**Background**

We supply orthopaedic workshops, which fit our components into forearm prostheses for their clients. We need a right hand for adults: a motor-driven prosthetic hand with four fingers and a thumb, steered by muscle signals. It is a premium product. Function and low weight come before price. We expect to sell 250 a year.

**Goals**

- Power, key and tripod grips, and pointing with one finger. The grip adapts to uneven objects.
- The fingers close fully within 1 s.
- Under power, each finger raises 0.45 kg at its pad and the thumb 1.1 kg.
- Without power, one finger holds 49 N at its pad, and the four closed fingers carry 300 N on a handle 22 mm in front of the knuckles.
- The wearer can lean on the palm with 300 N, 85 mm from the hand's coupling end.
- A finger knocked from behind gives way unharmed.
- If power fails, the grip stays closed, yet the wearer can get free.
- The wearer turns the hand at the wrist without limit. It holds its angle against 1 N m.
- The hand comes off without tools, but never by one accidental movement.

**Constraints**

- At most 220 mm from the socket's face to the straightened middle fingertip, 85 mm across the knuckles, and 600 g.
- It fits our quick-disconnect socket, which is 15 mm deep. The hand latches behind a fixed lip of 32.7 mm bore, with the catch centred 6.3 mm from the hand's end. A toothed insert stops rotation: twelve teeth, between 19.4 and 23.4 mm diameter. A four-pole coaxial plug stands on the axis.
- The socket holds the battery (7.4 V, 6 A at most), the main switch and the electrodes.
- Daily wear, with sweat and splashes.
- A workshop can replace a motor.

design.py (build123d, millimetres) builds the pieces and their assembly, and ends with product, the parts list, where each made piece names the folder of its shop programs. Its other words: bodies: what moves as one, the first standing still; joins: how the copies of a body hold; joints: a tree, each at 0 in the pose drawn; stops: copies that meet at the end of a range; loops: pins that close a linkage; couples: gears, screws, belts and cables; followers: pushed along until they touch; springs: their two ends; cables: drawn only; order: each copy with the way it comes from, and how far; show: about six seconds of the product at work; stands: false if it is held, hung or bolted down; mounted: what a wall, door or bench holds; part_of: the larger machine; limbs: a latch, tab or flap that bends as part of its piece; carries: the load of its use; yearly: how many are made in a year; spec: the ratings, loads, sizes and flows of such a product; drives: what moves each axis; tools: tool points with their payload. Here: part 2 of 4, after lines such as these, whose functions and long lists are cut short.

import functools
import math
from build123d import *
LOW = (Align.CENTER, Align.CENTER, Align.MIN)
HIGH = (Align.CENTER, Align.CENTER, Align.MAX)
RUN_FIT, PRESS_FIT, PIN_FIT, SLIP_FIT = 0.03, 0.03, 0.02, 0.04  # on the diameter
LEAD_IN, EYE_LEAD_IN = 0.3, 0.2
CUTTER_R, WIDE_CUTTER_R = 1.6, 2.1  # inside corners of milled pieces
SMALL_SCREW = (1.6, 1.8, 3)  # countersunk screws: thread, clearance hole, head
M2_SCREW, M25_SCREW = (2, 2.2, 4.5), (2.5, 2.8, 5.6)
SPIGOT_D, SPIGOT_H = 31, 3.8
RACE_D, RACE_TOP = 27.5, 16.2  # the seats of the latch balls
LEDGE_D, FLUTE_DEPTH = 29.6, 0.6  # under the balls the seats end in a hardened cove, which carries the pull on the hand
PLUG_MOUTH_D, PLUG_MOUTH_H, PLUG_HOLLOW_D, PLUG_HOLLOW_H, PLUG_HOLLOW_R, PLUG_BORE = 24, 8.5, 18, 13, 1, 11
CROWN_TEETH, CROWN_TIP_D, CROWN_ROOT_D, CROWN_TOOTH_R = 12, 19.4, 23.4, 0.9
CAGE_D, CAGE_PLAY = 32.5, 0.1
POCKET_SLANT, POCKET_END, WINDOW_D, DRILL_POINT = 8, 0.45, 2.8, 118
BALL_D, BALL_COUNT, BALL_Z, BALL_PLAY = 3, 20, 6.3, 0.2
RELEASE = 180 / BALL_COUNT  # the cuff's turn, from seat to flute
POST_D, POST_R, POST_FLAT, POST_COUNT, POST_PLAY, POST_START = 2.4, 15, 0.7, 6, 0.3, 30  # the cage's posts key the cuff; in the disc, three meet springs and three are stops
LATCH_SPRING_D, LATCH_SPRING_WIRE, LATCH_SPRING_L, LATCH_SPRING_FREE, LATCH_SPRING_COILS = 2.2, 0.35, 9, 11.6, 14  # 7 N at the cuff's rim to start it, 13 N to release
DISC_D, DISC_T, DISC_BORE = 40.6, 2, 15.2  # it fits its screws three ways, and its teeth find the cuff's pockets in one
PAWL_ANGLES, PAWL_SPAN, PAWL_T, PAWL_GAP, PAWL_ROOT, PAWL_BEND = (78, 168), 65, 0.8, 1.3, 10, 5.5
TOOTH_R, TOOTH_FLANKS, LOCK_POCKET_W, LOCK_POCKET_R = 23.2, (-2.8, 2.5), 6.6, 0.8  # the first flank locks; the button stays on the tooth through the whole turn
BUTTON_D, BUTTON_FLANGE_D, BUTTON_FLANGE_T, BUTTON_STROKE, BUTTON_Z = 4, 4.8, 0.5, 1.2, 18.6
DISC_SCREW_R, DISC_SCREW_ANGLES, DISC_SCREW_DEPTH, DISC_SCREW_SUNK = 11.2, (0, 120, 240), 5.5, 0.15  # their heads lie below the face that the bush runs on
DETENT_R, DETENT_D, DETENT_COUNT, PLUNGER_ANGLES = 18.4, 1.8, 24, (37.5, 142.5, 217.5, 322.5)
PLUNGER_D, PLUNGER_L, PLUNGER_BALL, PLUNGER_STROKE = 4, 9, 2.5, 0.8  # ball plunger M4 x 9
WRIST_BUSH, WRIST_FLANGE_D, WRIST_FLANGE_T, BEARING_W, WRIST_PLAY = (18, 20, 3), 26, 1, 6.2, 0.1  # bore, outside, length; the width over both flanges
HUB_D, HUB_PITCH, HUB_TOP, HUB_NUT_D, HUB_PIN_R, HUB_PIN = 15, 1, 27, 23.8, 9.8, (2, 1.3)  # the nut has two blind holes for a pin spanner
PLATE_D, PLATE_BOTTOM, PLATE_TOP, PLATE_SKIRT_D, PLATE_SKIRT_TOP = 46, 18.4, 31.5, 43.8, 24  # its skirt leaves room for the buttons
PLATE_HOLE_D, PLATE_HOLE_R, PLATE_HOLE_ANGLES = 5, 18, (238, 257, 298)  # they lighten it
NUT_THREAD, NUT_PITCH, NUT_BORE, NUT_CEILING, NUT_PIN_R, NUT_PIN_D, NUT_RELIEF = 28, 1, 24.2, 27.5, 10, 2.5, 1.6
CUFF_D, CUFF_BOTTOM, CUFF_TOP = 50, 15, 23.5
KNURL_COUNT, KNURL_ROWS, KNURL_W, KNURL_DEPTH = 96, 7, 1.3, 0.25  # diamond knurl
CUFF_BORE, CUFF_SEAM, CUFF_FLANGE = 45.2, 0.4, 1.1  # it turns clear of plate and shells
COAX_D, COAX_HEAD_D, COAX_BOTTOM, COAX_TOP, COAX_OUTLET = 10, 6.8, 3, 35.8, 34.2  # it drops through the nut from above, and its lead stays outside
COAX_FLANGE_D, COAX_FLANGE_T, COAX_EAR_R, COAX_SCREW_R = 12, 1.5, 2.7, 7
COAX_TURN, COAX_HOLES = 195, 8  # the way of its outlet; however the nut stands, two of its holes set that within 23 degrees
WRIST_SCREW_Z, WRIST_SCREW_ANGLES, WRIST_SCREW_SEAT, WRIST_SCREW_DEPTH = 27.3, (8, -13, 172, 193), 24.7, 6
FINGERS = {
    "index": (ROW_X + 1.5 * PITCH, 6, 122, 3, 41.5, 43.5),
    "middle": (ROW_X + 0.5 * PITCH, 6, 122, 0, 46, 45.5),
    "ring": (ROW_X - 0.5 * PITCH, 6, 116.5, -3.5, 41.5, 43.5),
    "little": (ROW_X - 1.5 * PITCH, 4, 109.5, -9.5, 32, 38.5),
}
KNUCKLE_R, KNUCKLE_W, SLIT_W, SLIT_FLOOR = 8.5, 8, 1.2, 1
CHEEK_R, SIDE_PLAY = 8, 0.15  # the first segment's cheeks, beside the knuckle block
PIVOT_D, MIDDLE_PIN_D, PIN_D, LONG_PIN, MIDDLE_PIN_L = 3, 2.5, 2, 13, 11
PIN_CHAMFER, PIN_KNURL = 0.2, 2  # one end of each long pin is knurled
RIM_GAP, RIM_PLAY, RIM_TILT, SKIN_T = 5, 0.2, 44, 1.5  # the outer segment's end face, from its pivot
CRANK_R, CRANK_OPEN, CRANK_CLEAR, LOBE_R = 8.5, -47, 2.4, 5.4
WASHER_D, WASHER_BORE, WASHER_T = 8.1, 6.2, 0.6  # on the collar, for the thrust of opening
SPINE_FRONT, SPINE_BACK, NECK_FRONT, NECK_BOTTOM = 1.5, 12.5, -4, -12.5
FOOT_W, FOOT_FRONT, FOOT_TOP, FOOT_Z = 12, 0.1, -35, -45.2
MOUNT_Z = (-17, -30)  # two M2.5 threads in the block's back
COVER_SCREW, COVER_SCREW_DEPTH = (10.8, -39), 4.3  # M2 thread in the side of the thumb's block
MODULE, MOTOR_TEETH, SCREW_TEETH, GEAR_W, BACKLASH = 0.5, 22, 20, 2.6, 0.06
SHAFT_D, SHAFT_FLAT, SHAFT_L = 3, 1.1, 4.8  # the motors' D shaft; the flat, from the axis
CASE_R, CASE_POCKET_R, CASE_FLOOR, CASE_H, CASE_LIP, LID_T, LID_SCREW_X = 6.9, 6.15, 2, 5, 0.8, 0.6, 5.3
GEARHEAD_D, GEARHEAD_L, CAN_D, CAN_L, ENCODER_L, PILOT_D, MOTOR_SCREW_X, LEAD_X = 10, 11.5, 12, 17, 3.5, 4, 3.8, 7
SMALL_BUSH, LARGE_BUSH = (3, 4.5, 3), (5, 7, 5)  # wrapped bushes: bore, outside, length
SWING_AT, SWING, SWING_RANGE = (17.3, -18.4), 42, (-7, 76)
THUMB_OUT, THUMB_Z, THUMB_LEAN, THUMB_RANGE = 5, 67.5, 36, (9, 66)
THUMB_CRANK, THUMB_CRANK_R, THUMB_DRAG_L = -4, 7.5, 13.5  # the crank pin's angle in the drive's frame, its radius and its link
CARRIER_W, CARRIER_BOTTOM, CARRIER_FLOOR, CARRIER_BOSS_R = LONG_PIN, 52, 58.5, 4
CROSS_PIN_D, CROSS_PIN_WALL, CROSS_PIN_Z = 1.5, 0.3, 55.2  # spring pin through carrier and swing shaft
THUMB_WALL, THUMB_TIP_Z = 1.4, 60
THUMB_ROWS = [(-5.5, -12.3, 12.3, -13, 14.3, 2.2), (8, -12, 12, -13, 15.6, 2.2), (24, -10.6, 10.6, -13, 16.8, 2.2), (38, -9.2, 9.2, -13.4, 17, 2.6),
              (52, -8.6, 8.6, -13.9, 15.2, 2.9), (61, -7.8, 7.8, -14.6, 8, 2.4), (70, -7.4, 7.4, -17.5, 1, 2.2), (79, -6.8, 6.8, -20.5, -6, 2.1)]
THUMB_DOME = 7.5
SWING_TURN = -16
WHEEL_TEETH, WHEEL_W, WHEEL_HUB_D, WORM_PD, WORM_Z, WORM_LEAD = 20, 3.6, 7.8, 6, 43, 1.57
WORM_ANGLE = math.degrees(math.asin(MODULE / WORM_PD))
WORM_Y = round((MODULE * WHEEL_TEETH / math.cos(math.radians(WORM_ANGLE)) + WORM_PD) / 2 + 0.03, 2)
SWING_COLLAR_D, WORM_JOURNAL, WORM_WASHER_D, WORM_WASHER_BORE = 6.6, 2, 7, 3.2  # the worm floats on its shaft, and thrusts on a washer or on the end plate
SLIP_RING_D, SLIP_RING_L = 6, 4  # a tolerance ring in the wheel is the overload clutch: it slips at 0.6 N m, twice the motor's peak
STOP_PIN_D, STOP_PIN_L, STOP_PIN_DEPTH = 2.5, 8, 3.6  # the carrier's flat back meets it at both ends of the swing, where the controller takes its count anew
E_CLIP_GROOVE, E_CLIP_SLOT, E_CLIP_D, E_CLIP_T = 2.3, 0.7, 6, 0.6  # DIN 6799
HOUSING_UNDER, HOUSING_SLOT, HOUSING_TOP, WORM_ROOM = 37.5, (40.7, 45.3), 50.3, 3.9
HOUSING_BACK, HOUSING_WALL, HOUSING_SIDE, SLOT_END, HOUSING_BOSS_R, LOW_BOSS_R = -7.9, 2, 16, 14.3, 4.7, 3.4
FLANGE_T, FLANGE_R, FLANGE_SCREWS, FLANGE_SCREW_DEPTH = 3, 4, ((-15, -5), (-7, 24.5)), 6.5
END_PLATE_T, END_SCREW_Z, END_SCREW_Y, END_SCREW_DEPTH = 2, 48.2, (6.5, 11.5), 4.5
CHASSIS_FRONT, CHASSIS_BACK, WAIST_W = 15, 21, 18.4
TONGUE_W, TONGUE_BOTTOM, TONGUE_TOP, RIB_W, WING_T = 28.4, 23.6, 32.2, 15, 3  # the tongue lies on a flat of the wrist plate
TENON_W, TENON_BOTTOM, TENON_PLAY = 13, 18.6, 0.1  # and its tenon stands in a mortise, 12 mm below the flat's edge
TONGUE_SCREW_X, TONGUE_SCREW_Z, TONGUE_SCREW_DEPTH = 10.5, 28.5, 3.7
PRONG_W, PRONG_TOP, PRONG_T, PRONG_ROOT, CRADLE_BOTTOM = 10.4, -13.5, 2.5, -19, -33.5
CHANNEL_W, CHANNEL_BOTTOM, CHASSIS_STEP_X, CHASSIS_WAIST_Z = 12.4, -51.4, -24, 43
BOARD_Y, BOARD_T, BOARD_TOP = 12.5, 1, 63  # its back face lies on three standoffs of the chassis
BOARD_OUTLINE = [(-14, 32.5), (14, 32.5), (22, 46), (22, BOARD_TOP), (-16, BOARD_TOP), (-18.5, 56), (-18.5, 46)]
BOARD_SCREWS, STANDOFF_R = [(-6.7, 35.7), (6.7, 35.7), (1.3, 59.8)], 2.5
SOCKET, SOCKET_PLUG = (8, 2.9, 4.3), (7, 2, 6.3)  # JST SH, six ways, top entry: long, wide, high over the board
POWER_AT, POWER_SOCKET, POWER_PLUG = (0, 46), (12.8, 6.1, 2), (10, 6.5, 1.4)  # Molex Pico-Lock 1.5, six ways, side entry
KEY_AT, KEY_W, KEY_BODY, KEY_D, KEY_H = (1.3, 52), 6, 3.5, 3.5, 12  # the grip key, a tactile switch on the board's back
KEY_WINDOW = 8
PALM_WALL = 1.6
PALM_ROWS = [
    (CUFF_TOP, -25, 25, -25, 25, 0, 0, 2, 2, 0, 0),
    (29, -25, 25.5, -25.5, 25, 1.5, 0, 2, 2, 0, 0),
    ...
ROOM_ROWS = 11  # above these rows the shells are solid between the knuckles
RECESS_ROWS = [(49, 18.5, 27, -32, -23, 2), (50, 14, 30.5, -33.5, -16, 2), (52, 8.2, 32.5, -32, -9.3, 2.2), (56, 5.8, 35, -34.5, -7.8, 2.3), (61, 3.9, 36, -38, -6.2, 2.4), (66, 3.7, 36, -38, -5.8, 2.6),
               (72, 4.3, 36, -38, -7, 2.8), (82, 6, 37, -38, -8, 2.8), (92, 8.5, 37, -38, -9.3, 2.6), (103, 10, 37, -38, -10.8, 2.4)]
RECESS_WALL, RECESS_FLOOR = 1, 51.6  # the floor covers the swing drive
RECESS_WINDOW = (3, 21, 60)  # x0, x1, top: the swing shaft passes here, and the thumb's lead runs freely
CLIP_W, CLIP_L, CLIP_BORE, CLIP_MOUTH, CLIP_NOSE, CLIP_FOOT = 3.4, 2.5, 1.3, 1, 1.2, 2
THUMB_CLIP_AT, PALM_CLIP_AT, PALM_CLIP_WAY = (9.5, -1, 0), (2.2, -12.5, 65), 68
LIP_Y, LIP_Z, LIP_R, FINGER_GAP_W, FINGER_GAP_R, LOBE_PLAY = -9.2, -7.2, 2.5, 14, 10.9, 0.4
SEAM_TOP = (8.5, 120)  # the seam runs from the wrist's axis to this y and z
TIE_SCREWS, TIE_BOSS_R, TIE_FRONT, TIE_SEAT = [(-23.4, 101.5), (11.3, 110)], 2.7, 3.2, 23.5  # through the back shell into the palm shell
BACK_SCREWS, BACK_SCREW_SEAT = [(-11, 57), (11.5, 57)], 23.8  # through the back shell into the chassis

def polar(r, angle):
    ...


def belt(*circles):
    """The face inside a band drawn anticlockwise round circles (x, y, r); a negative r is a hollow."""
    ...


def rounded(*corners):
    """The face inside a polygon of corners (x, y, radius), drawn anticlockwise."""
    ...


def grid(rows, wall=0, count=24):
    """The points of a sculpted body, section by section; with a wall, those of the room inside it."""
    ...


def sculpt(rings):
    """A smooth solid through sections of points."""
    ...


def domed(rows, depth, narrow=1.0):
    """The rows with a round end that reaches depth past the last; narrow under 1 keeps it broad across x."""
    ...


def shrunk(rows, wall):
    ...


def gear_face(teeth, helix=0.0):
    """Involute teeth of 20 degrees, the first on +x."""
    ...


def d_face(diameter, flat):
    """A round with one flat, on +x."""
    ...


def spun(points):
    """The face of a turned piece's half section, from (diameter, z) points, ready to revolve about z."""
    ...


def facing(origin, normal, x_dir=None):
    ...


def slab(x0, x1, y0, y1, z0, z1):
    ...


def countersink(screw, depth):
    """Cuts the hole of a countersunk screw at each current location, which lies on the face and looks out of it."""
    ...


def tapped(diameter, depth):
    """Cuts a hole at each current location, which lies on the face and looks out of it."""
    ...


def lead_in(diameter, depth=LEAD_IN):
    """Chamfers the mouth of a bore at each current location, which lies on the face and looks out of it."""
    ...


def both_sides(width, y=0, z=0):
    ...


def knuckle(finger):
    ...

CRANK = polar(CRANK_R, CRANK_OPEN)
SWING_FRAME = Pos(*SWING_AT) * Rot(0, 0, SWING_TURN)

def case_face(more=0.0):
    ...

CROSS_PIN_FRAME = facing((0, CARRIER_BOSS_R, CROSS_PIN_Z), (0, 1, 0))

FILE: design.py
def make_thumb_carrier():  # about the swing axis
    with BuildPart() as carrier:
        with BuildSketch(Plane.YZ):
            add(carrier_face())
            with Locations((THUMB_OUT, THUMB_Z), CARRIER_CRANK):
                Circle((PIVOT_D - PIN_FIT) / 2, mode=Mode.SUBTRACT)
        extrude(amount=CARRIER_W / 2, both=True)
        with Locations((0, 0, CARRIER_FLOOR)):
            Box(KNUCKLE_W + 2 * SIDE_PLAY, 40, 20, align=LOW, mode=Mode.SUBTRACT)
            tapped(LARGE_BUSH[0], CARRIER_FLOOR - CARRIER_BOTTOM)
        with Locations(CROSS_PIN_FRAME):
            tapped(CROSS_PIN_D, 2 * CARRIER_BOSS_R)
            lead_in(CROSS_PIN_D, EYE_LEAD_IN)
        with Locations(facing((0, 0, CARRIER_BOTTOM), (0, 0, -1))):
            lead_in(LARGE_BUSH[0])
        with Locations(*both_sides(CARRIER_W, THUMB_OUT, THUMB_Z), *both_sides(CARRIER_W, *CARRIER_CRANK)):
            lead_in(PIVOT_D - PIN_FIT)
    return carrier.part


CARRIER_CRANK = tuple(Vector(THUMB_OUT, THUMB_Z) + Vector(polar(THUMB_CRANK_R, -THUMB_LEAN - THUMB_CRANK)))[:2]


def carrier_face():
    r = CARRIER_BOSS_R
    return belt((0.5 - r, CARRIER_BOTTOM + 0.5, 0.5), (r - 1, CARRIER_BOTTOM + 1, 1), (r + WIDE_CUTTER_R, CARRIER_FLOOR - 1.5, -WIDE_CUTTER_R), (*CARRIER_CRANK, 2.9), (THUMB_OUT, THUMB_Z, 3.6), (1 - r, CARRIER_FLOOR, 1))


@functools.cache
def thumb_body(wall=0):
    return sculpt(grid(domed(shrunk(THUMB_ROWS, wall), THUMB_DOME - wall), count=36))


COVER_SCREW_FRAME = facing((-FOOT_W / 2 - 1.4, COVER_SCREW[0], -COVER_SCREW[1]), (-1, 0, 0))
THUMB_CLIP = Pos(THUMB_CLIP_AT)


def lead_clip():  # the lead runs along z, and the clip's foot stands in a wall on +x
    with BuildPart() as clip:
        with BuildSketch():
            with Locations((-CLIP_NOSE, 0)):
                Rectangle(CLIP_FOOT + CLIP_NOSE, CLIP_W, align=(Align.MIN, Align.CENTER))
            Circle(CLIP_BORE / 2, mode=Mode.SUBTRACT)
            Rectangle(CLIP_NOSE, CLIP_MOUTH, align=(Align.MAX, Align.CENTER), mode=Mode.SUBTRACT)
        extrude(amount=CLIP_L / 2, both=True)
    return clip.part


def make_thumb_shell():
    case_end = CASE_H + LID_T + 1.6 - FOOT_Z
    start, *rest = shrunk(THUMB_ROWS[:5], THUMB_WALL)
    with BuildPart() as room:
        add(sculpt(grid([(start[0] - 1, *start[1:]), *rest], count=14)))
        add(slab(-20, 20, -20, 20, -FOOT_TOP - 1, 60), mode=Mode.SUBTRACT)
        add(slab(-2.5, 2.5, SPINE_BACK + 0.1, 20, 9, 40), mode=Mode.SUBTRACT)  # rib behind the drive's block
        with BuildSketch(Plane.XY.offset(-10)):  # socket for the block's foot, the motor and the gear case
            add(case_face(0.15))
        extrude(amount=case_end + 10)
        add(slab(-FOOT_W / 2 - 0.1, FOOT_W / 2 + 0.1, 0, SPINE_BACK + 0.1, -10, CASE_LIP - FOOT_Z))
    with BuildPart() as shell:
        add(thumb_body())
        split(bisect_by=Plane.XY.offset(THUMB_TIP_Z), keep=Keep.BOTTOM)
        add(thumb_body(SKIN_T).split(Plane.XY.offset(THUMB_TIP_Z - 2)))  # the core under the soft tip
        add(room.part, mode=Mode.SUBTRACT)
        add(THUMB_CLIP * lead_clip())
        with Locations(COVER_SCREW_FRAME):
            countersink(M2_SCREW, 3)
            Cylinder(M2_SCREW[2] / 2, 6, align=LOW, mode=Mode.SUBTRACT)
    return shell.part


def make_thumb_tip():
    with BuildPart() as skin:
        add(thumb_body())
        split(bisect_by=Plane.XY.offset(THUMB_TIP_Z))
        add(thumb_body(SKIN_T), mode=Mode.SUBTRACT)
    return skin.part



WORM_START, WORM_END = HOUSING_BACK + HOUSING_WALL + WASHER_T + 0.05, HOUSING_BOSS_R - 0.05
STOP_AT = polar((CARRIER_BOSS_R + STOP_PIN_D / 2) / math.cos(math.radians(SWING_RANGE[1] - SWING_RANGE[0]) / 2), 90 + sum(SWING_RANGE) / 2 - SWING_TURN)
WORM_FRAME = Pos(0, WORM_Y, WORM_Z) * Location(Plane.YZ)  # its z is the worm's axis
END_PLATE = SWING_FRAME * WORM_FRAME * Pos(0, 0, HOUSING_BOSS_R)


def housing_face(boss):
    """The housing from above, with a boss of that radius round the swing axis."""
    return belt((0, 0, boss), (boss - 2, HOUSING_SIDE - 2, 2), (HOUSING_BACK + 1, HOUSING_SIDE - 1, 1), (HOUSING_BACK + 1, 1 - LOW_BOSS_R, 1))


def flange_face():
    return belt((*FLANGE_SCREWS[0], FLANGE_R), (-7, 0.5, 3), (-1.5, 13, 3), (*FLANGE_SCREWS[1], FLANGE_R), (-33, 12, -20))


def worm_room_face():
    """The room for wheel and worm, seen along the worm."""
    with BuildSketch() as room:
        with Locations((SLOT_END, WORM_Z)):
            RectangleRounded(SLOT_END + HOUSING_BOSS_R + 2.5, HOUSING_SLOT[1] - HOUSING_SLOT[0], CUTTER_R, align=(Align.MAX, Align.CENTER))
        with Locations((WORM_Y, WORM_Z)):
            Circle(WORM_ROOM)
    return room.face()


def make_swing_housing():
    room = worm_room_face()
    with BuildPart() as housing:
        extrude(Pos(0, 0, HOUSING_SLOT[0]) * housing_face(HOUSING_BOSS_R), HOUSING_TOP - HOUSING_SLOT[0])
        extrude(Pos(0, 0, HOUSING_UNDER) * housing_face(LOW_BOSS_R), HOUSING_SLOT[0] - HOUSING_UNDER)
        extrude(Pos(0, 0, PLATE_TOP) * flange_face(), FLANGE_T)
        extrude(Pos(0, 0, PLATE_TOP) * (flange_face() & housing_face(LOW_BOSS_R)), HOUSING_UNDER - PLATE_TOP, dir=(0, 0, 1))
        extrude(Plane.YZ.offset(HOUSING_BACK + HOUSING_WALL) * room, 20, dir=(1, 0, 0), mode=Mode.SUBTRACT)
        with Locations(WORM_FRAME * Pos(0, 0, HOUSING_BACK + HOUSING_WALL)):
            tapped(PILOT_D, HOUSING_WALL)
            with Locations((-MOTOR_SCREW_X, 0), (MOTOR_SCREW_X, 0)):
                countersink(SMALL_SCREW, HOUSING_WALL)
        with Locations((0, 0, HOUSING_TOP)):
            tapped(LARGE_BUSH[1], HOUSING_TOP - WORM_Z)
            tapped(SMALL_BUSH[1], HOUSING_TOP - HOUSING_UNDER)
            lead_in(LARGE_BUSH[1])
            with Locations(STOP_AT):
                tapped(STOP_PIN_D - PIN_FIT, STOP_PIN_DEPTH)
                lead_in(STOP_PIN_D - PIN_FIT)
        with Locations(facing((0, 0, HOUSING_UNDER), (0, 0, -1))):
            lead_in(SMALL_BUSH[1])
        with Locations(*[facing((HOUSING_BOSS_R, y, END_SCREW_Z), (1, 0, 0)) for y in END_SCREW_Y]):
            tapped(SMALL_SCREW[0], END_SCREW_DEPTH)
        with Locations(*[(*at, PLATE_TOP + FLANGE_T) for at in FLANGE_SCREWS]):
            countersink(M25_SCREW, FLANGE_T)
    return housing.part


END_SCREWS = [(y - WORM_Y, END_SCREW_Z - WORM_Z) for y in END_SCREW_Y]


def end_plate_face(more=0.0):
    return belt((0, 0, 2.4 + more), (*END_SCREWS[1], 2.1 + more), (*END_SCREWS[0], 2.1 + more))


def make_end_plate():  # about the worm's axis
    with BuildPart() as plate:
        with BuildSketch():
            add(end_plate_face())
            Circle((WORM_JOURNAL + RUN_FIT) / 2, mode=Mode.SUBTRACT)
        extrude(amount=END_PLATE_T)
        with Locations(*[(*at, END_PLATE_T) for at in END_SCREWS]):
            countersink(SMALL_SCREW, END_PLATE_T)
    return plate.part


def make_long_motor_shaft():
    flat, end = HOUSING_BACK - WORM_END, HOUSING_BACK - HOUSING_BOSS_R - END_PLATE_T
    with BuildPart() as shaft:
        revolve(spun([(0, 3), (SHAFT_D, 3), (SHAFT_D, flat + 0.5), (WORM_JOURNAL, flat + 0.2), (WORM_JOURNAL, end + 0.2), (WORM_JOURNAL - 0.4, end), (0, end)]), Axis.Z)
        add(slab(SHAFT_FLAT, 2, -2, 2, end, HOUSING_BACK - WORM_START + WASHER_T), mode=Mode.SUBTRACT)
    return shaft.part


WORM_OD, WORM_ROOT = WORM_PD + 2 * MODULE, WORM_PD - 2.5 * MODULE
WORM_GAP = WORM_LEAD / 2 + BACKLASH / 2 - 2.5 * MODULE * math.tan(math.radians(20))  # the groove's width at its root


def make_worm():  # one start, right-handed; a groove's middle lies at z = 0 on -x
    flare = (WORM_OD + 0.2 - WORM_ROOT) / 2 * math.tan(math.radians(20))
    section = spun([(WORM_ROOT, -WORM_GAP / 2), (WORM_OD + 0.2, -WORM_GAP / 2 - flare), (WORM_OD + 0.2, WORM_GAP / 2 + flare), (WORM_ROOT, WORM_GAP / 2)])
    groove = Solid.sweep(section, Edge.make_helix(WORM_LEAD, WORM_LEAD, WORM_PD / 2), is_frenet=True)
    with BuildPart() as worm:
        revolve(spun([(0, WORM_START), (WORM_ROOT - 0.1, WORM_START), (WORM_ROOT - 0.1, WORM_START + 0.5), (WORM_OD, WORM_START + 1.7), (WORM_OD, WORM_END - 1.4), (WORM_ROOT - 0.1, WORM_END - 0.2),
                      (WORM_ROOT - 0.1, WORM_END), (0, WORM_END)]), Axis.Z)
        for turn in range(-4, 4):
            add(Pos(0, 0, turn * WORM_LEAD) * Rot(0, 0, 180) * groove, mode=Mode.SUBTRACT)
        extrude(d_face(SHAFT_D + SLIP_FIT, SHAFT_FLAT + SLIP_FIT / 2), 10, both=True, mode=Mode.SUBTRACT)
    return worm.part


def make_worm_washer():
    return sleeve(WORM_WASHER_BORE, WORM_WASHER_D, WASHER_T)


def make_worm_wheel():  # about its middle, a tooth on +x
    twist = math.degrees(WHEEL_W * math.tan(math.radians(WORM_ANGLE)) / (MODULE * WHEEL_TEETH / 2))
    with BuildPart() as wheel:
        add(Solid.extrude_linear_with_rotation(Pos(0, 0, -WHEEL_W / 2) * Rot(0, 0, -twist / 2) * gear_face(WHEEL_TEETH, WORM_ANGLE), (0, 0, 0), (0, 0, WHEEL_W), twist))
        Cylinder(WHEEL_HUB_D / 2, WHEEL_L)
        with Locations((0, 0, WHEEL_L / 2)):
            tapped(LARGE_BUSH[0], WHEEL_L)
            tapped(SLIP_RING_D, SLIP_RING_L)
            lead_in(SLIP_RING_D, EYE_LEAD_IN)
    return wheel.part


def make_tolerance_ring():
    with BuildPart() as ring:
        add(sleeve(SWING_JOURNAL - PRESS_FIT, SLIP_RING_D + PRESS_FIT, SLIP_RING_L, HIGH))
        add(slab(0, SLIP_RING_D, -0.25, 0.25, -SLIP_RING_L, 0), mode=Mode.SUBTRACT)
    return ring.part


WHEEL_L = HOUSING_SLOT[1] - HOUSING_SLOT[0] - 0.1
SWING_JOURNAL, E_CLIP_TOP = LARGE_BUSH[0] - 0.02, HOUSING_UNDER - 0.1
SWING_STEPS = (E_CLIP_TOP - E_CLIP_T - 0.8, WORM_Z - WHEEL_L / 2, HOUSING_TOP + 0.05, CARRIER_BOTTOM, CARRIER_FLOOR - 0.1)
WHEEL_TURN = SWING_TURN + 90  # a tooth stands toward the worm


def swing_profile():
    bottom, seat, collar, neck, top = SWING_STEPS
    low, high = SMALL_BUSH[0] - 0.01, SWING_JOURNAL
    return [(0, bottom), (low - 0.6, bottom), (low, bottom + 0.3), (low, seat), (high - 0.6, seat), (high, seat + 0.3), (high, collar),
            (SWING_COLLAR_D, collar), (SWING_COLLAR_D, neck), (high, neck), (high, top - 0.3), (high - 0.6, top), (0, top)]


def make_swing_shaft():  # in the hand's heights
    with BuildPart() as shaft:
        revolve(spun(swing_profile()), Axis.Z)
        add(Pos(0, 0, E_CLIP_TOP - E_CLIP_T) * sleeve(E_CLIP_GROOVE, E_CLIP_D, E_CLIP_SLOT), mode=Mode.SUBTRACT)
        with Locations(CROSS_PIN_FRAME):
            tapped(CROSS_PIN_D, 2 * CARRIER_BOSS_R)
    return shaft.part


# Wrist


BALL_R, POCKET_R = (RACE_D + BALL_D) / 2, (BALL_D + BALL_PLAY) / 2
BALL_ANGLES = [360 * k / BALL_COUNT for k in range(BALL_COUNT)]
LEDGE_Z = BALL_Z - math.sqrt(POCKET_R**2 - (POCKET_R - (LEDGE_D - RACE_D) / 2) ** 2)
FLUTE_R = RACE_D / 2 - FLUTE_DEPTH + POCKET_R
CROWN_LEAD_IN = (PLUG_MOUTH_D - CROWN_TIP_D) / 2


def plug_profile():
    return [(PLUG_MOUTH_D, 0), (SPIGOT_D - 1, 0), (SPIGOT_D, 0.5), (SPIGOT_D, SPIGOT_H), (LEDGE_D, SPIGOT_H), (LEDGE_D, BALL_Z), (RACE_D, BALL_Z), (RACE_D, RACE_TOP - LEAD_IN), (RACE_D - 2 * LEAD_IN, RACE_TOP),
            (HUB_D, RACE_TOP), (HUB_D, HUB_TOP - 0.65), (HUB_D - 1.3, HUB_TOP), (PLUG_BORE, HUB_TOP), (PLUG_BORE, PLUG_HOLLOW_H), (PLUG_HOLLOW_D, PLUG_HOLLOW_H), (PLUG_HOLLOW_D, CROWN_LEAD_IN),
            (CROWN_TIP_D, CROWN_LEAD_IN)]


def crown_face():
    """The plug's mouth, with its round teeth."""
    step = 180 / CROWN_TEETH
    return belt(*[(*polar(CROWN_TIP_D / 2 + CROWN_TOOTH_R, k * step), -CROWN_TOOTH_R) if k % 2 else (*polar(CROWN_ROOT_D / 2 - CUTTER_R, k * step), CUTTER_R) for k in range(2 * CROWN_TEETH)])


def make_wrist_plug():
    with BuildPart() as plug:
        revolve(spun(plug_profile()), Axis.Z)
        fillet(plug.edges().sort_by_distance((0, PLUG_HOLLOW_D / 2, PLUG_HOLLOW_H))[0], PLUG_HOLLOW_R)
        with BuildSketch(Plane.XZ):  # the cove
            with Locations((RACE_D / 2 + POCKET_R, BALL_Z)):
                Circle(POCKET_R)
        revolve(axis=Axis.Z, mode=Mode.SUBTRACT)
        with BuildSketch(Plane.XY.offset(BALL_Z - POCKET_R)):  # the flutes
            with PolarLocations(FLUTE_R + POCKET_R, BALL_COUNT, RELEASE):
                SlotCenterToCenter(2 * POCKET_R, 2 * POCKET_R)
        extrude(amount=RACE_TOP, mode=Mode.SUBTRACT)
        extrude(crown_face(), PLUG_MOUTH_H, dir=(0, 0, 1), mode=Mode.SUBTRACT)
        with Locations(*[(*polar(DISC_SCREW_R, a), RACE_TOP) for a in DISC_SCREW_ANGLES]):
            tapped(M2_SCREW[0], DISC_SCREW_DEPTH)
    return plug.part


POST_ANGLES = [POST_START + 360 * k / POST_COUNT for k in range(POST_COUNT)]
SPRING_SEAT = POST_FLAT + LATCH_SPRING_L / 2  # from a post's axis to the middle of its spring
LATCH_SPRING_FRAMES = [Rot(0, 0, a + math.degrees(math.asin(SPRING_SEAT / POST_R))) * Pos(math.sqrt(POST_R**2 - SPRING_SEAT**2), 0) for a in POST_ANGLES[::2]]  # each lies along its y
LATCH_SPRING_Z, BEARING_Z = RACE_TOP + DISC_T / 2, RACE_TOP + DISC_T
CUFF_FLOOR = CUFF_BOTTOM + CUFF_FLANGE
POCKET_FRAMES = [Rot(0, 0, a) * Pos(BALL_R, 0, BALL_Z) * Rot(0, 90 - POCKET_SLANT, 0) for a in BALL_ANGLES]


def cage_profile():
    bore, skirt = RACE_D + CAGE_PLAY / 2, LEDGE_D + 0.3
    return [(bore, LEDGE_Z + 1.3), (skirt, LEDGE_Z + 0.15), (skirt, SPIGOT_H), (CAGE_D - 0.6, SPIGOT_H), (CAGE_D, SPIGOT_H + 0.3), (CAGE_D, CUFF_BOTTOM), (bore, CUFF_BOTTOM)]


def make_ball_cage():  # it turns on the plug, between the spigot and the cuff
    with BuildPart() as cage:
        revolve(spun(cage_profile()), Axis.Z)
        with Locations(*[frame * Pos(0, 0, POCKET_END) for frame in POCKET_FRAMES]):
            tapped(2 * POCKET_R, BALL_D)
            Cone(POCKET_R, 0, POCKET_R / math.tan(math.radians(DRILL_POINT / 2)), align=LOW, mode=Mode.SUBTRACT)
            Cylinder(WINDOW_D / 2, BALL_D, align=LOW, mode=Mode.SUBTRACT)
        with Locations(*[(*polar(POST_R, a), CUFF_BOTTOM) for a in POST_ANGLES]):
            Cylinder(POST_D / 2, BEARING_Z - CUFF_BOTTOM, align=LOW)
        with Locations(*[frame * Pos(0, 0, CUFF_FLOOR) for frame in LATCH_SPRING_FRAMES]):  # a flat for each spring
            Box(POST_D + 1, LATCH_SPRING_L, DISC_T + 1, align=LOW, mode=Mode.SUBTRACT)
    return cage.part


def make_latch_spring():
    return sleeve(LATCH_SPRING_D - 2 * LATCH_SPRING_WIRE, LATCH_SPRING_D, LATCH_SPRING_L)


def disc_windows():
    """The slots in which the cage's posts run. Those of the stops end where the posts do; the others are longer, and lead on to a spring."""
    play = math.degrees(POST_PLAY / 2 / POST_R)
    with BuildSketch() as windows:
        for k, a in enumerate(POST_ANGLES):
            short = play if k % 2 else -play
            add(belt(*[(*polar(POST_R, end), (POST_D + POST_PLAY) / 2) for end in (a + short, a + RELEASE - short)]))
        with Locations(*LATCH_SPRING_FRAMES):
            Rectangle(LATCH_SPRING_D + 0.2, LATCH_SPRING_L)
    return windows.faces()


def pawl_face():
    """One pawl, its tooth on +x. A turn toward release pushes along its arm, which bows outward and seats the tooth on its button."""
    core, inner = DISC_D / 2, DISC_D / 2 + PAWL_GAP
    outer, (lock, heel), root = inner + PAWL_T, TOOTH_FLANKS, PAWL_SPAN
    with BuildSketch() as pawl:
        with BuildLine():
            back = RadiusArc((math.sqrt(outer**2 - heel**2), heel), polar(outer, root + PAWL_ROOT / 2), -outer)
            belly = RadiusArc(polar(inner, root), (math.sqrt(inner**2 - lock**2), -lock), inner)
            Polyline(belly @ 1, (TOOTH_R - PAWL_T, lock), (TOOTH_R, lock), (TOOTH_R, heel), back @ 0)
            Polyline(back @ 1, polar(core, root + PAWL_ROOT), polar(core, root))
            ThreePointArc(polar(core, root), polar((core + inner) / 2, root + math.degrees(PAWL_GAP / (core + inner))), belly @ 0)
        make_face()
    return pawl.face()


def disc_face():
    pawls = [Rot(0, 0, a) * pawl_face() for a in PAWL_ANGLES]
    with BuildSketch() as disc:
        Circle(DISC_D / 2)
        add(pawls)
    return disc.face()


def make_detent_disc():
    windows, face = disc_windows(), disc_face()
    with BuildPart() as disc:
        with BuildSketch():
            add(face)
            Circle(DISC_BORE / 2, mode=Mode.SUBTRACT)
            with PolarLocations(DETENT_R, DETENT_COUNT, PLUNGER_ANGLES[0]):
                Circle(DETENT_D / 2, mode=Mode.SUBTRACT)
        extrude(amount=DISC_T)
        for window in windows:
            extrude(window, DISC_T, dir=(0, 0, 1), mode=Mode.SUBTRACT)
        with Locations(*[(*polar(DISC_SCREW_R, a), DISC_T) for a in DISC_SCREW_ANGLES]):
            CounterSinkHole(M2_SCREW[1] / 2, M2_SCREW[2] / 2 + DISC_SCREW_SUNK, DISC_T, 90)
    return disc.part


BUTTON_L = CUFF_D / 2 + BUTTON_STROKE - TOOTH_R
BUTTON_FRAMES = [facing((*polar(TOOTH_R, a), BUTTON_Z), (*polar(1, a), 0)) for a in PAWL_ANGLES]


def button_profile():
    stem = BUTTON_D - SLIP_FIT
    return [(stem - 2 * LEAD_IN, BUTTON_L), (stem, BUTTON_L - LEAD_IN), (stem, BUTTON_FLANGE_T), (BUTTON_FLANGE_D, BUTTON_FLANGE_T), (BUTTON_FLANGE_D, 0)]


def make_lock_button():
    with BuildPart() as button:
        revolve(spun([(0, BUTTON_L), *button_profile(), (0, 0)]), Axis.Z)
    return button.part


NUT_Z, NUT_TOP = BEARING_Z + BEARING_W, PLATE_TOP - 0.2
RELIEF_Z = NUT_Z - 0.2
FLANGE_HOLES = [tuple((SWING_FRAME * Pos(*at)).position)[:2] for at in FLANGE_SCREWS]
WRIST_SCREW_FRAMES = [facing((*polar(WRIST_SCREW_SEAT, a), WRIST_SCREW_Z), (*polar(1, a), 0)) for a in WRIST_SCREW_ANGLES]
WEB_Z, FLANGE_ROOM = (BEARING_Z + WRIST_FLANGE_T, NUT_Z - WRIST_FLANGE_T), WRIST_FLANGE_D + 0.2  # the bushes' flanges lie on the plate's web


def plate_profile():
    (low, high), seat = WEB_Z, WRIST_BUSH[1] - PRESS_FIT
    return [(FLANGE_ROOM, PLATE_BOTTOM), (PLATE_SKIRT_D - 2 * LEAD_IN, PLATE_BOTTOM), (PLATE_SKIRT_D, PLATE_BOTTOM + LEAD_IN), (PLATE_SKIRT_D, PLATE_SKIRT_TOP), (PLATE_D, PLATE_SKIRT_TOP), (PLATE_D, PLATE_TOP - LEAD_IN),
            (PLATE_D - 2 * LEAD_IN, PLATE_TOP), (NUT_THREAD, PLATE_TOP), (NUT_THREAD, RELIEF_Z + NUT_RELIEF), (NUT_THREAD + 0.2, RELIEF_Z + NUT_RELIEF), (NUT_THREAD + 0.2, RELIEF_Z), (FLANGE_ROOM, RELIEF_Z),
            (FLANGE_ROOM, high), (seat + 2 * LEAD_IN, high), (seat, high - LEAD_IN), (seat, low + LEAD_IN), (seat + 2 * LEAD_IN, low), (FLANGE_ROOM, low)]


MORTISE_BACK, MORTISE_END = CHASSIS_FRONT + WING_T + TENON_PLAY, TENON_W / 2 + WIDE_CUTTER_R


def mortise_face():
    r = (MORTISE_BACK - CHASSIS_FRONT) / 2
    return belt(*[(x * MORTISE_END, CHASSIS_FRONT + r, r) for x in (-1, 1)])

def make_wrist_plate():
    with BuildPart() as plate:
        revolve(spun(plate_profile()), Axis.Z)
        add(slab(-20, 20, CHASSIS_FRONT, 30, CUFF_TOP, PLATE_TOP), mode=Mode.SUBTRACT)  # flat for the chassis, whose tongue backs the 1 mm wall beside the thread
        extrude(mortise_face(), CUFF_TOP, dir=(0, 0, 1), mode=Mode.SUBTRACT)
        with BuildSketch(Plane.YZ):  # lead-in for the tenon
            Polygon((MORTISE_BACK, CUFF_TOP - LEAD_IN), (MORTISE_BACK + LEAD_IN, CUFF_TOP), (MORTISE_BACK, CUFF_TOP), align=None)
        extrude(amount=MORTISE_END, both=True, mode=Mode.SUBTRACT)
        with Locations(*[(*polar(DETENT_R, a), PLATE_TOP) for a in PLUNGER_ANGLES]):
            tapped(PLUNGER_D, PLATE_TOP - PLATE_BOTTOM)
        with Locations(*[(*polar(PLATE_HOLE_R, a), PLATE_TOP) for a in PLATE_HOLE_ANGLES]):
            Hole(PLATE_HOLE_D / 2)
        with Locations(*[(*at, PLATE_TOP) for at in FLANGE_HOLES]):
            tapped(M25_SCREW[0], FLANGE_SCREW_DEPTH)
        with Locations(*[facing((x, CHASSIS_FRONT, TONGUE_SCREW_Z), (0, 1, 0)) for x in (-TONGUE_SCREW_X, TONGUE_SCREW_X)]):
            tapped(M25_SCREW[0], TONGUE_SCREW_DEPTH)
        with Locations(*WRIST_SCREW_FRAMES):
            tapped(SMALL_SCREW[0], WRIST_SCREW_DEPTH)
    return plate.part


COAX_SEAT, COAX_FRAME = COAX_D + 0.1, Rot(0, 0, COAX_TURN)
COAX_THREADS = [polar(COAX_SCREW_R, COAX_TURN + 360 * k / COAX_HOLES) for k in range(COAX_HOLES)]
COAX_EARS = [(0, y, NUT_TOP + COAX_FLANGE_T) for y in (-COAX_SCREW_R, COAX_SCREW_R)]


def nut_profile():
    nose, start = WRIST_FLANGE_D - 0.1, NUT_Z + NUT_RELIEF
    return [(NUT_BORE, NUT_Z), (nose, NUT_Z), (nose, start - 0.3), (NUT_THREAD - 1.3, start - 0.3), (NUT_THREAD, start + 0.35), (NUT_THREAD, NUT_TOP - 0.65), (NUT_THREAD - 1.3, NUT_TOP),
            (COAX_SEAT, NUT_TOP), (COAX_SEAT, NUT_CEILING), (NUT_BORE, NUT_CEILING)]


def make_bearing_nut():  # it clamps the upper bush, and carries the connector
    with BuildPart() as nut:
        revolve(spun(nut_profile()), Axis.Z)
        with Locations(*[(*at, NUT_TOP) for at in COAX_THREADS]):
            tapped(M2_SCREW[0], NUT_TOP - NUT_CEILING)
        with Locations((-NUT_PIN_R, 0, NUT_TOP), (NUT_PIN_R, 0, NUT_TOP)):  # for a pin spanner
            tapped(NUT_PIN_D, NUT_TOP - NUT_CEILING)
    return nut.part


CUFF_MOUTH, CUFF_NOTCH_D, CUFF_RIM = RACE_D + CAGE_PLAY, POST_D + CAGE_PLAY, CUFF_TOP - CUFF_SEAM


def cuff_profile():
    return [(CUFF_MOUTH, CUFF_BOTTOM), (CUFF_D - 1.6, CUFF_BOTTOM), (CUFF_D, CUFF_BOTTOM + 0.8), (CUFF_D, CUFF_RIM - LEAD_IN), (CUFF_D - 2 * LEAD_IN, CUFF_RIM), (CUFF_BORE + 2 * LEAD_IN, CUFF_RIM),
            (CUFF_BORE, CUFF_RIM - LEAD_IN), (CUFF_BORE, CUFF_FLOOR), (CUFF_MOUTH, CUFF_FLOOR)]


def lock_pocket_faces():
    """The pockets for the pawls' teeth and the buttons' flanges. They are open at the top, where the teeth go in."""
    floor, half = TOOTH_R + BUTTON_FLANGE_T, LOCK_POCKET_W / 2
    pocket = rounded(*[(x, y, LOCK_POCKET_R) for x, y in ((DISC_D / 2, -half), (floor, -half), (floor, half), (DISC_D / 2, half))])
    return [Rot(0, 0, a) * pocket for a in PAWL_ANGLES]


KNURL_STEP = math.pi * CUFF_D / KNURL_COUNT / 2
KNURL_Z = [(CUFF_BOTTOM + CUFF_TOP) / 2 + KNURL_STEP * (k - (KNURL_ROWS - 1) / 2) for k in range(KNURL_ROWS)]


def make_cuff():
    diamond = Solid.make_loft([Wire.make_polygon([(CUFF_D / 2 + KNURL_DEPTH / 10, *polar(0.55 * KNURL_W, 90 * k)) for k in range(4)]), Vertex(CUFF_D / 2 - KNURL_DEPTH, 0, 0)])
    with BuildPart() as cuff:
        revolve(spun(cuff_profile()), Axis.Z)
        with BuildSketch(Plane.XY.offset(CUFF_BOTTOM)):  # notches for the cage's posts
            with PolarLocations(POST_R - POST_D / 2, POST_COUNT, POST_START):
                SlotCenterToCenter(POST_D, CUFF_NOTCH_D)
        extrude(amount=CUFF_FLANGE, mode=Mode.SUBTRACT)
        for pocket in lock_pocket_faces():
            extrude(Pos(0, 0, CUFF_FLOOR) * pocket, CUFF_TOP, dir=(0, 0, 1), mode=Mode.SUBTRACT)
        with Locations(*BUTTON_FRAMES):
            Cylinder(BUTTON_D / 2, BUTTON_L, align=LOW, mode=Mode.SUBTRACT)
        with Locations(*[Pos(0, 0, z) * Rot(0, 0, 180 * k / KNURL_COUNT) for k, z in enumerate(KNURL_Z)]), PolarLocations(0, KNURL_COUNT):
            add(diamond, mode=Mode.SUBTRACT)
    return cuff.part


def make_coaxial_connector():  # takes the socket's four-pole coaxial plug; its lead leaves toward +x
    with BuildPart() as connector:
        revolve(spun([(0, 21), (3, 21), (3, 17), (4.5, 17), (4.5, 13), (6, 13), (6, 9), (7.5, 9), (7.5, COAX_BOTTOM), (COAX_D - 2 * LEAD_IN, COAX_BOTTOM), (COAX_D, COAX_BOTTOM + LEAD_IN),
                      (COAX_D, NUT_TOP), (COAX_HEAD_D, NUT_TOP), (COAX_HEAD_D, COAX_TOP), (0, COAX_TOP)]), Axis.Z)
        with BuildSketch(Plane.XY.offset(NUT_TOP)):
            add(belt((0, -COAX_SCREW_R, COAX_EAR_R), (0, 0, COAX_FLANGE_D / 2), (0, COAX_SCREW_R, COAX_EAR_R), (0, 0, COAX_FLANGE_D / 2)))
        extrude(amount=COAX_FLANGE_T)
        with Locations(*COAX_EARS):
            countersink(M2_SCREW, COAX_FLANGE_T)
    return connector.part


def bush_profile():
    bore, outside, length = WRIST_BUSH
    return [(bore, length), (outside - 2 * EYE_LEAD_IN, length), (outside, length - EYE_LEAD_IN), (outside, WRIST_FLANGE_T), (WRIST_FLANGE_D, WRIST_FLANGE_T), (WRIST_FLANGE_D, 0), (bore, 0)]


def make_wrist_bush():
    with BuildPart() as bush:
        revolve(spun(bush_profile()), Axis.Z)
    return bush.part


def hub_nut_profile():
    journal, under = WRIST_BUSH[0] - WRIST_PLAY, NUT_Z + WRIST_PLAY
    return [(HUB_D, BEARING_Z), (journal - 2 * LEAD_IN, BEARING_Z), (journal, BEARING_Z + LEAD_IN), (journal, under), (HUB_NUT_D, under), (HUB_NUT_D, HUB_TOP), (HUB_D, HUB_TOP)]


def make_hub_nut():  # the wrist's journal; it is screwed tight on the disc, and its length leaves the bushes their play
    with BuildPart() as nut:
        revolve(spun(hub_nut_profile()), Axis.Z)
        with Locations((-HUB_PIN_R, 0, HUB_TOP), (HUB_PIN_R, 0, HUB_TOP)):
            tapped(*HUB_PIN)
    return nut.part


def make_plunger_body():
    r = PLUNGER_BALL / 2
    lip = 0.12 * r
    with BuildPart() as body:
        Cylinder(PLUNGER_D / 2, PLUNGER_L, align=HIGH)
        chamfer(body.edges().filter_by(GeomType.CIRCLE), 0.08 * PLUNGER_D)
        tapped(2 * math.sqrt(r * r - (r - PLUNGER_STROKE - lip) ** 2) + 0.04, lip)  # rolled in, keeps the ball
        with Locations((0, 0, -lip)):
            tapped(PLUNGER_BALL + 0.1, 0.6 * PLUNGER_L)
        with Locations((0, 0, -PLUNGER_L)):
            Box(2 * PLUNGER_D, 0.6, 0.7, align=LOW, mode=Mode.SUBTRACT)
    return body.part


def make_plunger_ball():
    with BuildPart() as ball:
        with Locations((0, 0, PLUNGER_STROKE - PLUNGER_BALL / 2)):
            Sphere(PLUNGER_BALL / 2)
    return ball.part


def make_latch_ball():
    with BuildPart() as ball:
        Sphere(BALL_D / 2)
    return ball.part



FRONT_VIEW = Plane((0, 0, 0), (1, 0, 0), (0, -1, 0))  # sketches in x and z, looking at the palm


def on_finger(finger, x, z):
    """A point of that finger's drive, as x and z of the hand."""
    at = (knuckle(finger) * Pos(x, 0, z)).position
    return at.X, at.Z


def chassis_face():
    half, wing, side, names = WAIST_W / 2, TONGUE_W / 2, PRONG_W / 2, list(FINGERS)
    tongue = [(TENON_W / 2, TENON_BOTTOM, 1), (TENON_W / 2, TONGUE_BOTTOM, WIDE_CUTTER_R), (wing - 0.8, TONGUE_BOTTOM, 1), (wing, TONGUE_SCREW_Z, 4), (wing, TONGUE_TOP, 1.5), (half, TONGUE_TOP, WIDE_CUTTER_R)]
    corners = [*[(-x, z, r) for x, z, r in tongue[::-1]], *tongue, (half, CHASSIS_WAIST_Z, 10), (*on_finger("index", side, CHANNEL_BOTTOM + 2), 10)]
    for finger, after in zip(names, names[1:] + [None]):
        corners += [(*on_finger(finger, x, PRONG_TOP), 1) for x in (side, -side)]
        if after:
            drop = FINGERS[finger][2] - FINGERS[after][2]
            corners += [(*on_finger(finger, -side, PRONG_ROOT - drop), WIDE_CUTTER_R), (*on_finger(after, side, PRONG_ROOT), WIDE_CUTTER_R)]
    return rounded(*corners, (*on_finger("little", -side, FOOT_Z + 2), 10), (-half, CHASSIS_WAIST_Z + 3, 10))


def cradle_face(finger):
    """The seat of that finger's block, with a wider channel for its foot and gear case."""
    narrow, wide, bottom = KNUCKLE_W / 2 + 0.05, CHANNEL_W / 2, CHANNEL_BOTTOM - (20 if finger == "little" else 0)
    right, left = wide + (4 if finger == "index" else 0), wide + (4 if finger == "little" else 0)
    corners = [(-left, bottom, CUTTER_R), (right, bottom, CUTTER_R), (right, CRADLE_BOTTOM, CUTTER_R), (narrow, CRADLE_BOTTOM, 0.5), (narrow, 0, 2), (-narrow, 0, 2), (-narrow, CRADLE_BOTTOM, 0.5), (-left, CRADLE_BOTTOM, CUTTER_R)]
    return rounded(*[(*on_finger(finger, x, z), r) for x, z, r in corners])


def square_face(at, width, r):
    return rounded(*[(at[0] + i * width / 2, at[1] + k * width / 2, r) for i, k in ((-1, -1), (1, -1), (1, 1), (-1, 1))])


def standoff_faces():
    return [square_face(at, 2 * STANDOFF_R, 2) for at in BOARD_SCREWS]


def key_window_face():
    return square_face(KEY_AT, KEY_WINDOW, WIDE_CUTTER_R)


def wing_faces():
    """Beside its rib the tongue is stepped down, to lie inside the shell; below the rib it is stepped down to the tenon."""
    width = 20
    return [square_face(at, width, WIDE_CUTTER_R) for at in (*[(x * (RIB_W + width) / 2, TONGUE_TOP + 1.8 - width / 2) for x in (-1, 1)], (0, TONGUE_BOTTOM - width / 2))]


MOUNT_FRAMES = [knuckle(finger) * facing((0, SPINE_BACK + PRONG_T, z), (0, 1, 0)) for finger in FINGERS for z in MOUNT_Z]
TONGUE_FRAMES = [facing((x, CHASSIS_FRONT + WING_T, TONGUE_SCREW_Z), (0, 1, 0)) for x in (-TONGUE_SCREW_X, TONGUE_SCREW_X)]
LITTLE_BACK = FINGERS["little"][1] + SPINE_BACK + PRONG_T


def make_chassis():
    with BuildPart() as chassis:
        extrude(FRONT_VIEW.offset(-CHASSIS_BACK) * chassis_face(), CHASSIS_BACK - CHASSIS_FRONT, dir=(0, -1, 0))
        for face in standoff_faces():
            extrude(FRONT_VIEW.offset(-CHASSIS_FRONT) * face, CHASSIS_FRONT - BOARD_Y, dir=(0, -1, 0))
        for face in wing_faces():
            extrude(FRONT_VIEW.offset(-CHASSIS_FRONT - WING_T) * face, 10, dir=(0, 1, 0), mode=Mode.SUBTRACT)
        for finger, (_, y, *_) in FINGERS.items():
            extrude(FRONT_VIEW.offset(-y - SPINE_BACK) * cradle_face(finger), 10, dir=(0, -1, 0), mode=Mode.SUBTRACT)
        add(slab(-50, CHASSIS_STEP_X, LITTLE_BACK, 30, 0, 120), mode=Mode.SUBTRACT)
        extrude(FRONT_VIEW * key_window_face(), CHASSIS_BACK, dir=(0, 1, 0), mode=Mode.SUBTRACT)
        with Locations(*MOUNT_FRAMES, *TONGUE_FRAMES):
            countersink(M25_SCREW, WING_T)
        with Locations(*[facing((x, CHASSIS_BACK, z), (0, 1, 0)) for x, z in BOARD_SCREWS + BACK_SCREWS]):
            tapped(M2_SCREW[0], CHASSIS_BACK - BOARD_Y)
    return chassis.part


BOARD_FRAME = Location(FRONT_VIEW.offset(-BOARD_Y))


def board_face():
    return rounded(*[(*at, 1.5) for at in BOARD_OUTLINE])


def make_board():
    with BuildPart() as board:
        with BuildSketch():
            add(board_face())
            with Locations(*BOARD_SCREWS):
                Circle(M2_SCREW[1] / 2, mode=Mode.SUBTRACT)
        extrude(amount=BOARD_T)
    return board.part


def make_motor_socket():
    with BuildPart() as socket:
        Box(*SOCKET, align=LOW)
        extrude(Pos(0, 0, 1) * plug_face(), SOCKET[2], mode=Mode.SUBTRACT)
    return socket.part


def plug_face(tight=0.0):
    """Two ribs on one side key the plug, and its ends grip in the socket."""
    long, wide = SOCKET_PLUG[0] / 2 + tight, SOCKET_PLUG[1] / 2
    return Face(Wire.make_polygon([(-long, -wide), (0.6 - long, -wide), (0.6 - long, 0.3 - wide), (long - 0.6, 0.3 - wide), (long - 0.6, -wide), (long, -wide), (long, wide), (-long, wide)]))


def make_motor_plug():
    with BuildPart() as plug:
        extrude(Pos(0, 0, 1) * plug_face(PRESS_FIT), SOCKET_PLUG[2] - 1)
    return plug.part


def power_plug_body(tight=0.0):
    mouth = -POWER_SOCKET[1] / 2
    return slab(-POWER_PLUG[0] / 2 - tight, POWER_PLUG[0] / 2 + tight, mouth + 4.5 - POWER_PLUG[1], mouth + 4.5, 0.3, 0.3 + POWER_PLUG[2])


def make_power_socket():
    with BuildPart() as socket:
        Box(*POWER_SOCKET, align=LOW)
        add(power_plug_body(), mode=Mode.SUBTRACT)
    return socket.part


def make_power_plug():
    with BuildPart() as plug:
        add(power_plug_body(PRESS_FIT))
    return plug.part


def make_key_body():
    with BuildPart() as body:
        Box(KEY_W, KEY_W, KEY_BODY, align=LOW)
        with GridLocations(7.4, 4.5, 2, 2):
            Box(1.6, 0.7, 0.3, align=LOW)
        with Locations((0, 0, KEY_BODY)):
            tapped(KEY_D + 0.2, 1.3)
    return body.part


def make_key_button():
    with BuildPart() as button:
        revolve(spun([(0, KEY_BODY - 1), (KEY_D, KEY_BODY - 1), (KEY_D, KEY_H - 0.15), (KEY_D - 0.3, KEY_H), (0, KEY_H)]), Axis.Z)
    return button.part


# Shells

SEAM = Plane((0, 0, CUFF_TOP), (1, 0, 0), (0, SEAM_TOP[1] - CUFF_TOP, -SEAM_TOP[0]))  # its z looks at the back
TIE_FRAMES = [facing((x, TIE_SEAT, z), (0, 1, 0)) for x, z in TIE_SCREWS]
INSERT_FRAMES = [facing((x, round(SEAM_TOP[0] * (z - CUFF_TOP) / (SEAM_TOP[1] - CUFF_TOP) - 0.2, 1), z), (0, 1, 0)) for x, z in TIE_SCREWS]
BACK_FRAMES = [facing((x, BACK_SCREW_SEAT, z), (0, 1, 0)) for x, z in BACK_SCREWS]
PALM_CLIP = facing(PALM_CLIP_AT, (*polar(1, PALM_CLIP_WAY), 0), (*polar(1, PALM_CLIP_WAY - 90), 0))


def swing_hump(wall):
    """The room over the swing housing; with a wall, the hump that it makes in the recess."""
    (x, y), r = SWING_AT, 0.3 + wall
    side = belt((x, y, HOUSING_BOSS_R + r), (x + 6.3, y + 3, 1 + r), (x + 8.7, y + 14, 2 + r), (x - 7.5, y + 14, 1 + r), (x - 7.5, y - 0.4, 1 + r))
    return Solid.extrude(Pos(0, 0, WORM_Z + 3) * side, (0, 0, RECESS_FLOOR - RECESS_WALL + wall - WORM_Z - 3))


@functools.cache
def palm_hollow():
    with BuildPart() as room:
        add(sculpt(grid(PALM_ROWS[:ROOM_ROWS], PALM_WALL, 26)))
        split(bisect_by=Plane.XY.offset(PLATE_TOP - 0.2))
        Cylinder(PLATE_D / 2 + 0.1, PLATE_TOP, align=LOW)
        add(sculpt(grid([(z - RECESS_WALL * (z < RECESS_FLOOR + 1), *sizes) for z, *sizes in shrunk(RECESS_ROWS, -RECESS_WALL)], count=24)) - swing_hump(0), mode=Mode.SUBTRACT)
        for x, z in TIE_SCREWS:  # bosses, which hang on the webs between the fingers
            with BuildSketch(FRONT_VIEW.offset(-TIE_FRONT)):
                add(belt((x, z, TIE_BOSS_R), (x, z + 15, 1.5)))
            extrude(amount=-30, mode=Mode.SUBTRACT)
        with Locations(*[facing((x, CHASSIS_BACK, z), (0, 1, 0)) for x, z in BACK_SCREWS]):
            Cylinder(3.2, 6, align=LOW, mode=Mode.SUBTRACT)
    with BuildPart() as hollow:
        add(sculpt(grid(PALM_ROWS, count=34)))
        add(room.part, mode=Mode.SUBTRACT)
        add(sculpt(grid(RECESS_ROWS, count=24)) - swing_hump(RECESS_WALL), mode=Mode.SUBTRACT)
        for finger in FINGERS:
            with BuildSketch(Plane(knuckle(finger) * Location(Plane.YZ))):
                Circle(FINGER_GAP_R)
                Polygon((0, LIP_Z), (20, -2), (20, 20), (0, 20), align=None)
                Polygon((0, -12), (SPINE_BACK + LOBE_PLAY, -12), (SPINE_BACK + LOBE_PLAY, CRANK[1]), (CRANK_R + LOBE_R + 4 * LOBE_PLAY, 0), (0, 0), align=None)  # for the crank's lobes
            extrude(amount=FINGER_GAP_W / 2, both=True, mode=Mode.SUBTRACT)
            with BuildSketch(Plane(knuckle(finger) * Pos(0, 0, LIP_Z) * Location(Plane.XZ))):  # the knuckle's window in the palm
                RectangleRounded(FINGER_GAP_W, 30, LIP_R, align=(Align.CENTER, Align.MIN))
            extrude(amount=30, mode=Mode.SUBTRACT)
            add(knuckle(finger) * slab(-FINGER_GAP_W / 2, FINGER_GAP_W / 2, LIP_Y, 0, LIP_Z - 2, LIP_Z + 1), mode=Mode.SUBTRACT)
        for frames, screw, depth in ((WRIST_SCREW_FRAMES, SMALL_SCREW, 3), (TIE_FRAMES, M2_SCREW, TIE_SEAT), (BACK_FRAMES, M2_SCREW, 4)):
            with Locations(*frames):
                countersink(screw, depth)
                Cylinder(screw[2] / 2, 3, align=LOW, mode=Mode.SUBTRACT)
    return hollow.part


def make_palm_shell():
    x0, x1, top = RECESS_WINDOW
    shaft, pin, stop = SWING_COLLAR_D / 2 + 0.4, STOP_PIN_D / 2 + 0.4, (SWING_FRAME * Pos(STOP_AT)).position
    with BuildPart() as shell:
        add(palm_hollow())
        split(bisect_by=SEAM, keep=Keep.BOTTOM)
        add(slab(x0, x1, SWING_AT[1] + 3, -3, RECESS_FLOOR + 1, top), mode=Mode.SUBTRACT)
        with BuildSketch(Plane.XY.offset(HOUSING_TOP)):  # slot for the swing shaft and its stop
            add(belt((*SWING_AT, shaft), (SWING_AT[0], SWING_AT[1] + 10, shaft), (stop.X, SWING_AT[1] + 10, pin), (stop.X, stop.Y, pin)))
        extrude(amount=RECESS_FLOOR + 3 - HOUSING_TOP, mode=Mode.SUBTRACT)
        add(PALM_CLIP * lead_clip())
        extrude(END_PLATE * end_plate_face(0.25), END_PLATE_T + 0.25, mode=Mode.SUBTRACT)  # relief for the worm's end plate
        with Locations(*[frame * Pos(0, 0, 1) for frame in INSERT_FRAMES]):
            tapped(3, 4)
    return shell.part


def make_back_shell():
    with BuildPart() as shell:
        add(palm_hollow())
        split(bisect_by=SEAM)
        with Locations(facing((KEY_AT[0], BOARD_Y + KEY_H, KEY_AT[1]), (0, 1, 0))):  # the grip key lies in a dimple
            tapped(KEY_D + 0.8, 4)
            with Locations((0, 0, 19.4)):
                Sphere(20, rotation=(90, 0, 0), mode=Mode.SUBTRACT)
    return shell.part


# Standard parts


def countersunk_screw(screw, length, key):
    d, _, head = screw
    with BuildPart() as part:
        revolve(spun([(0, 0), (head - 0.02, 0), (d, (d - head + 0.02) / 2), (d, 0.2 - length), (d - 0.4, -length), (0, -length)]), Axis.Z)
        with BuildSketch():
            RegularPolygon(key / 2, 6, major_radius=False)
        extrude(amount=-0.35 * d, mode=Mode.SUBTRACT)
    return part.part


def pan_screw(d, length, head, high):
    with BuildPart() as part:
        revolve(spun([(0, high), (0.6 * head, high), (head, high / 2), (head, 0), (d, 0), (d, 0.2 - length), (d - 0.4, -length), (0, -length)]), Axis.Z)
        with Locations((0, 0, high)), PolarLocations(0, 2, angular_range=180):
            Box(d, d / 5, d, mode=Mode.SUBTRACT)
    return part.part


def dowel_pin(d, length):
    with BuildPart() as pin:
        Cylinder(d / 2, length, align=LOW)
        chamfer(pin.edges().filter_by(GeomType.CIRCLE), PIN_CHAMFER)
    return pin.part


def sleeve(bore, outside, length, align=LOW):
    with BuildPart() as part:
        Cylinder(outside / 2, length, align=align)
        Cylinder(bore / 2, length, align=align, mode=Mode.SUBTRACT)
    return part.part


def make_small_screw():
    return countersunk_screw(SMALL_SCREW, 4, 0.9)


def make_wrist_screw():
    return countersunk_screw(SMALL_SCREW, 5, 0.9)


def make_disc_screw():
    return countersunk_screw(M2_SCREW, 6, 1.3)


def make_shell_screw():
    return countersunk_screw(M2_SCREW, 6, 1.3)


def make_thumb_screw():
    return countersunk_screw(M2_SCREW, 5, 1.3)


def make_connector_screw():
    return countersunk_screw(M2_SCREW, 5, 1.3)


def make_tie_screw():
    return countersunk_screw(M2_SCREW, 20, 1.3)


def make_chassis_screw():
    return countersunk_screw(M25_SCREW, 6, 1.5)


def make_flange_screw():
    return countersunk_screw(M25_SCREW, 8, 1.5)


def make_lid_screw():
    return pan_screw(1.6, 4, 3.2, 1.3)


def make_board_screw():  # its small head lets the power plug pass
    return pan_screw(2, 5, 3.5, 1.3)


def make_cross_pin():
    length = 2 * CARRIER_BOSS_R
    with BuildPart() as pin:
        Cylinder(CROSS_PIN_D / 2, length, align=HIGH)
        chamfer(pin.edges().filter_by(GeomType.CIRCLE), CROSS_PIN_WALL / 2)
        tapped(CROSS_PIN_D - 2 * CROSS_PIN_WALL, length)
        add(slab(0, CROSS_PIN_D, -0.09, 0.09, -length, 0), mode=Mode.SUBTRACT)
    return pin.part


def make_stop_pin():
    return dowel_pin(STOP_PIN_D, STOP_PIN_L)


def make_e_clip():
    with BuildPart() as clip:
        with BuildSketch():
            Circle(E_CLIP_D / 2)
            Circle(E_CLIP_GROOVE / 2, mode=Mode.SUBTRACT)
            Rectangle(0.84 * E_CLIP_GROOVE, E_CLIP_D, align=(Align.CENTER, Align.MIN), mode=Mode.SUBTRACT)
        extrude(amount=E_CLIP_T)
    return clip.part


def make_insert():
    return sleeve(2, 3, 3, HIGH)
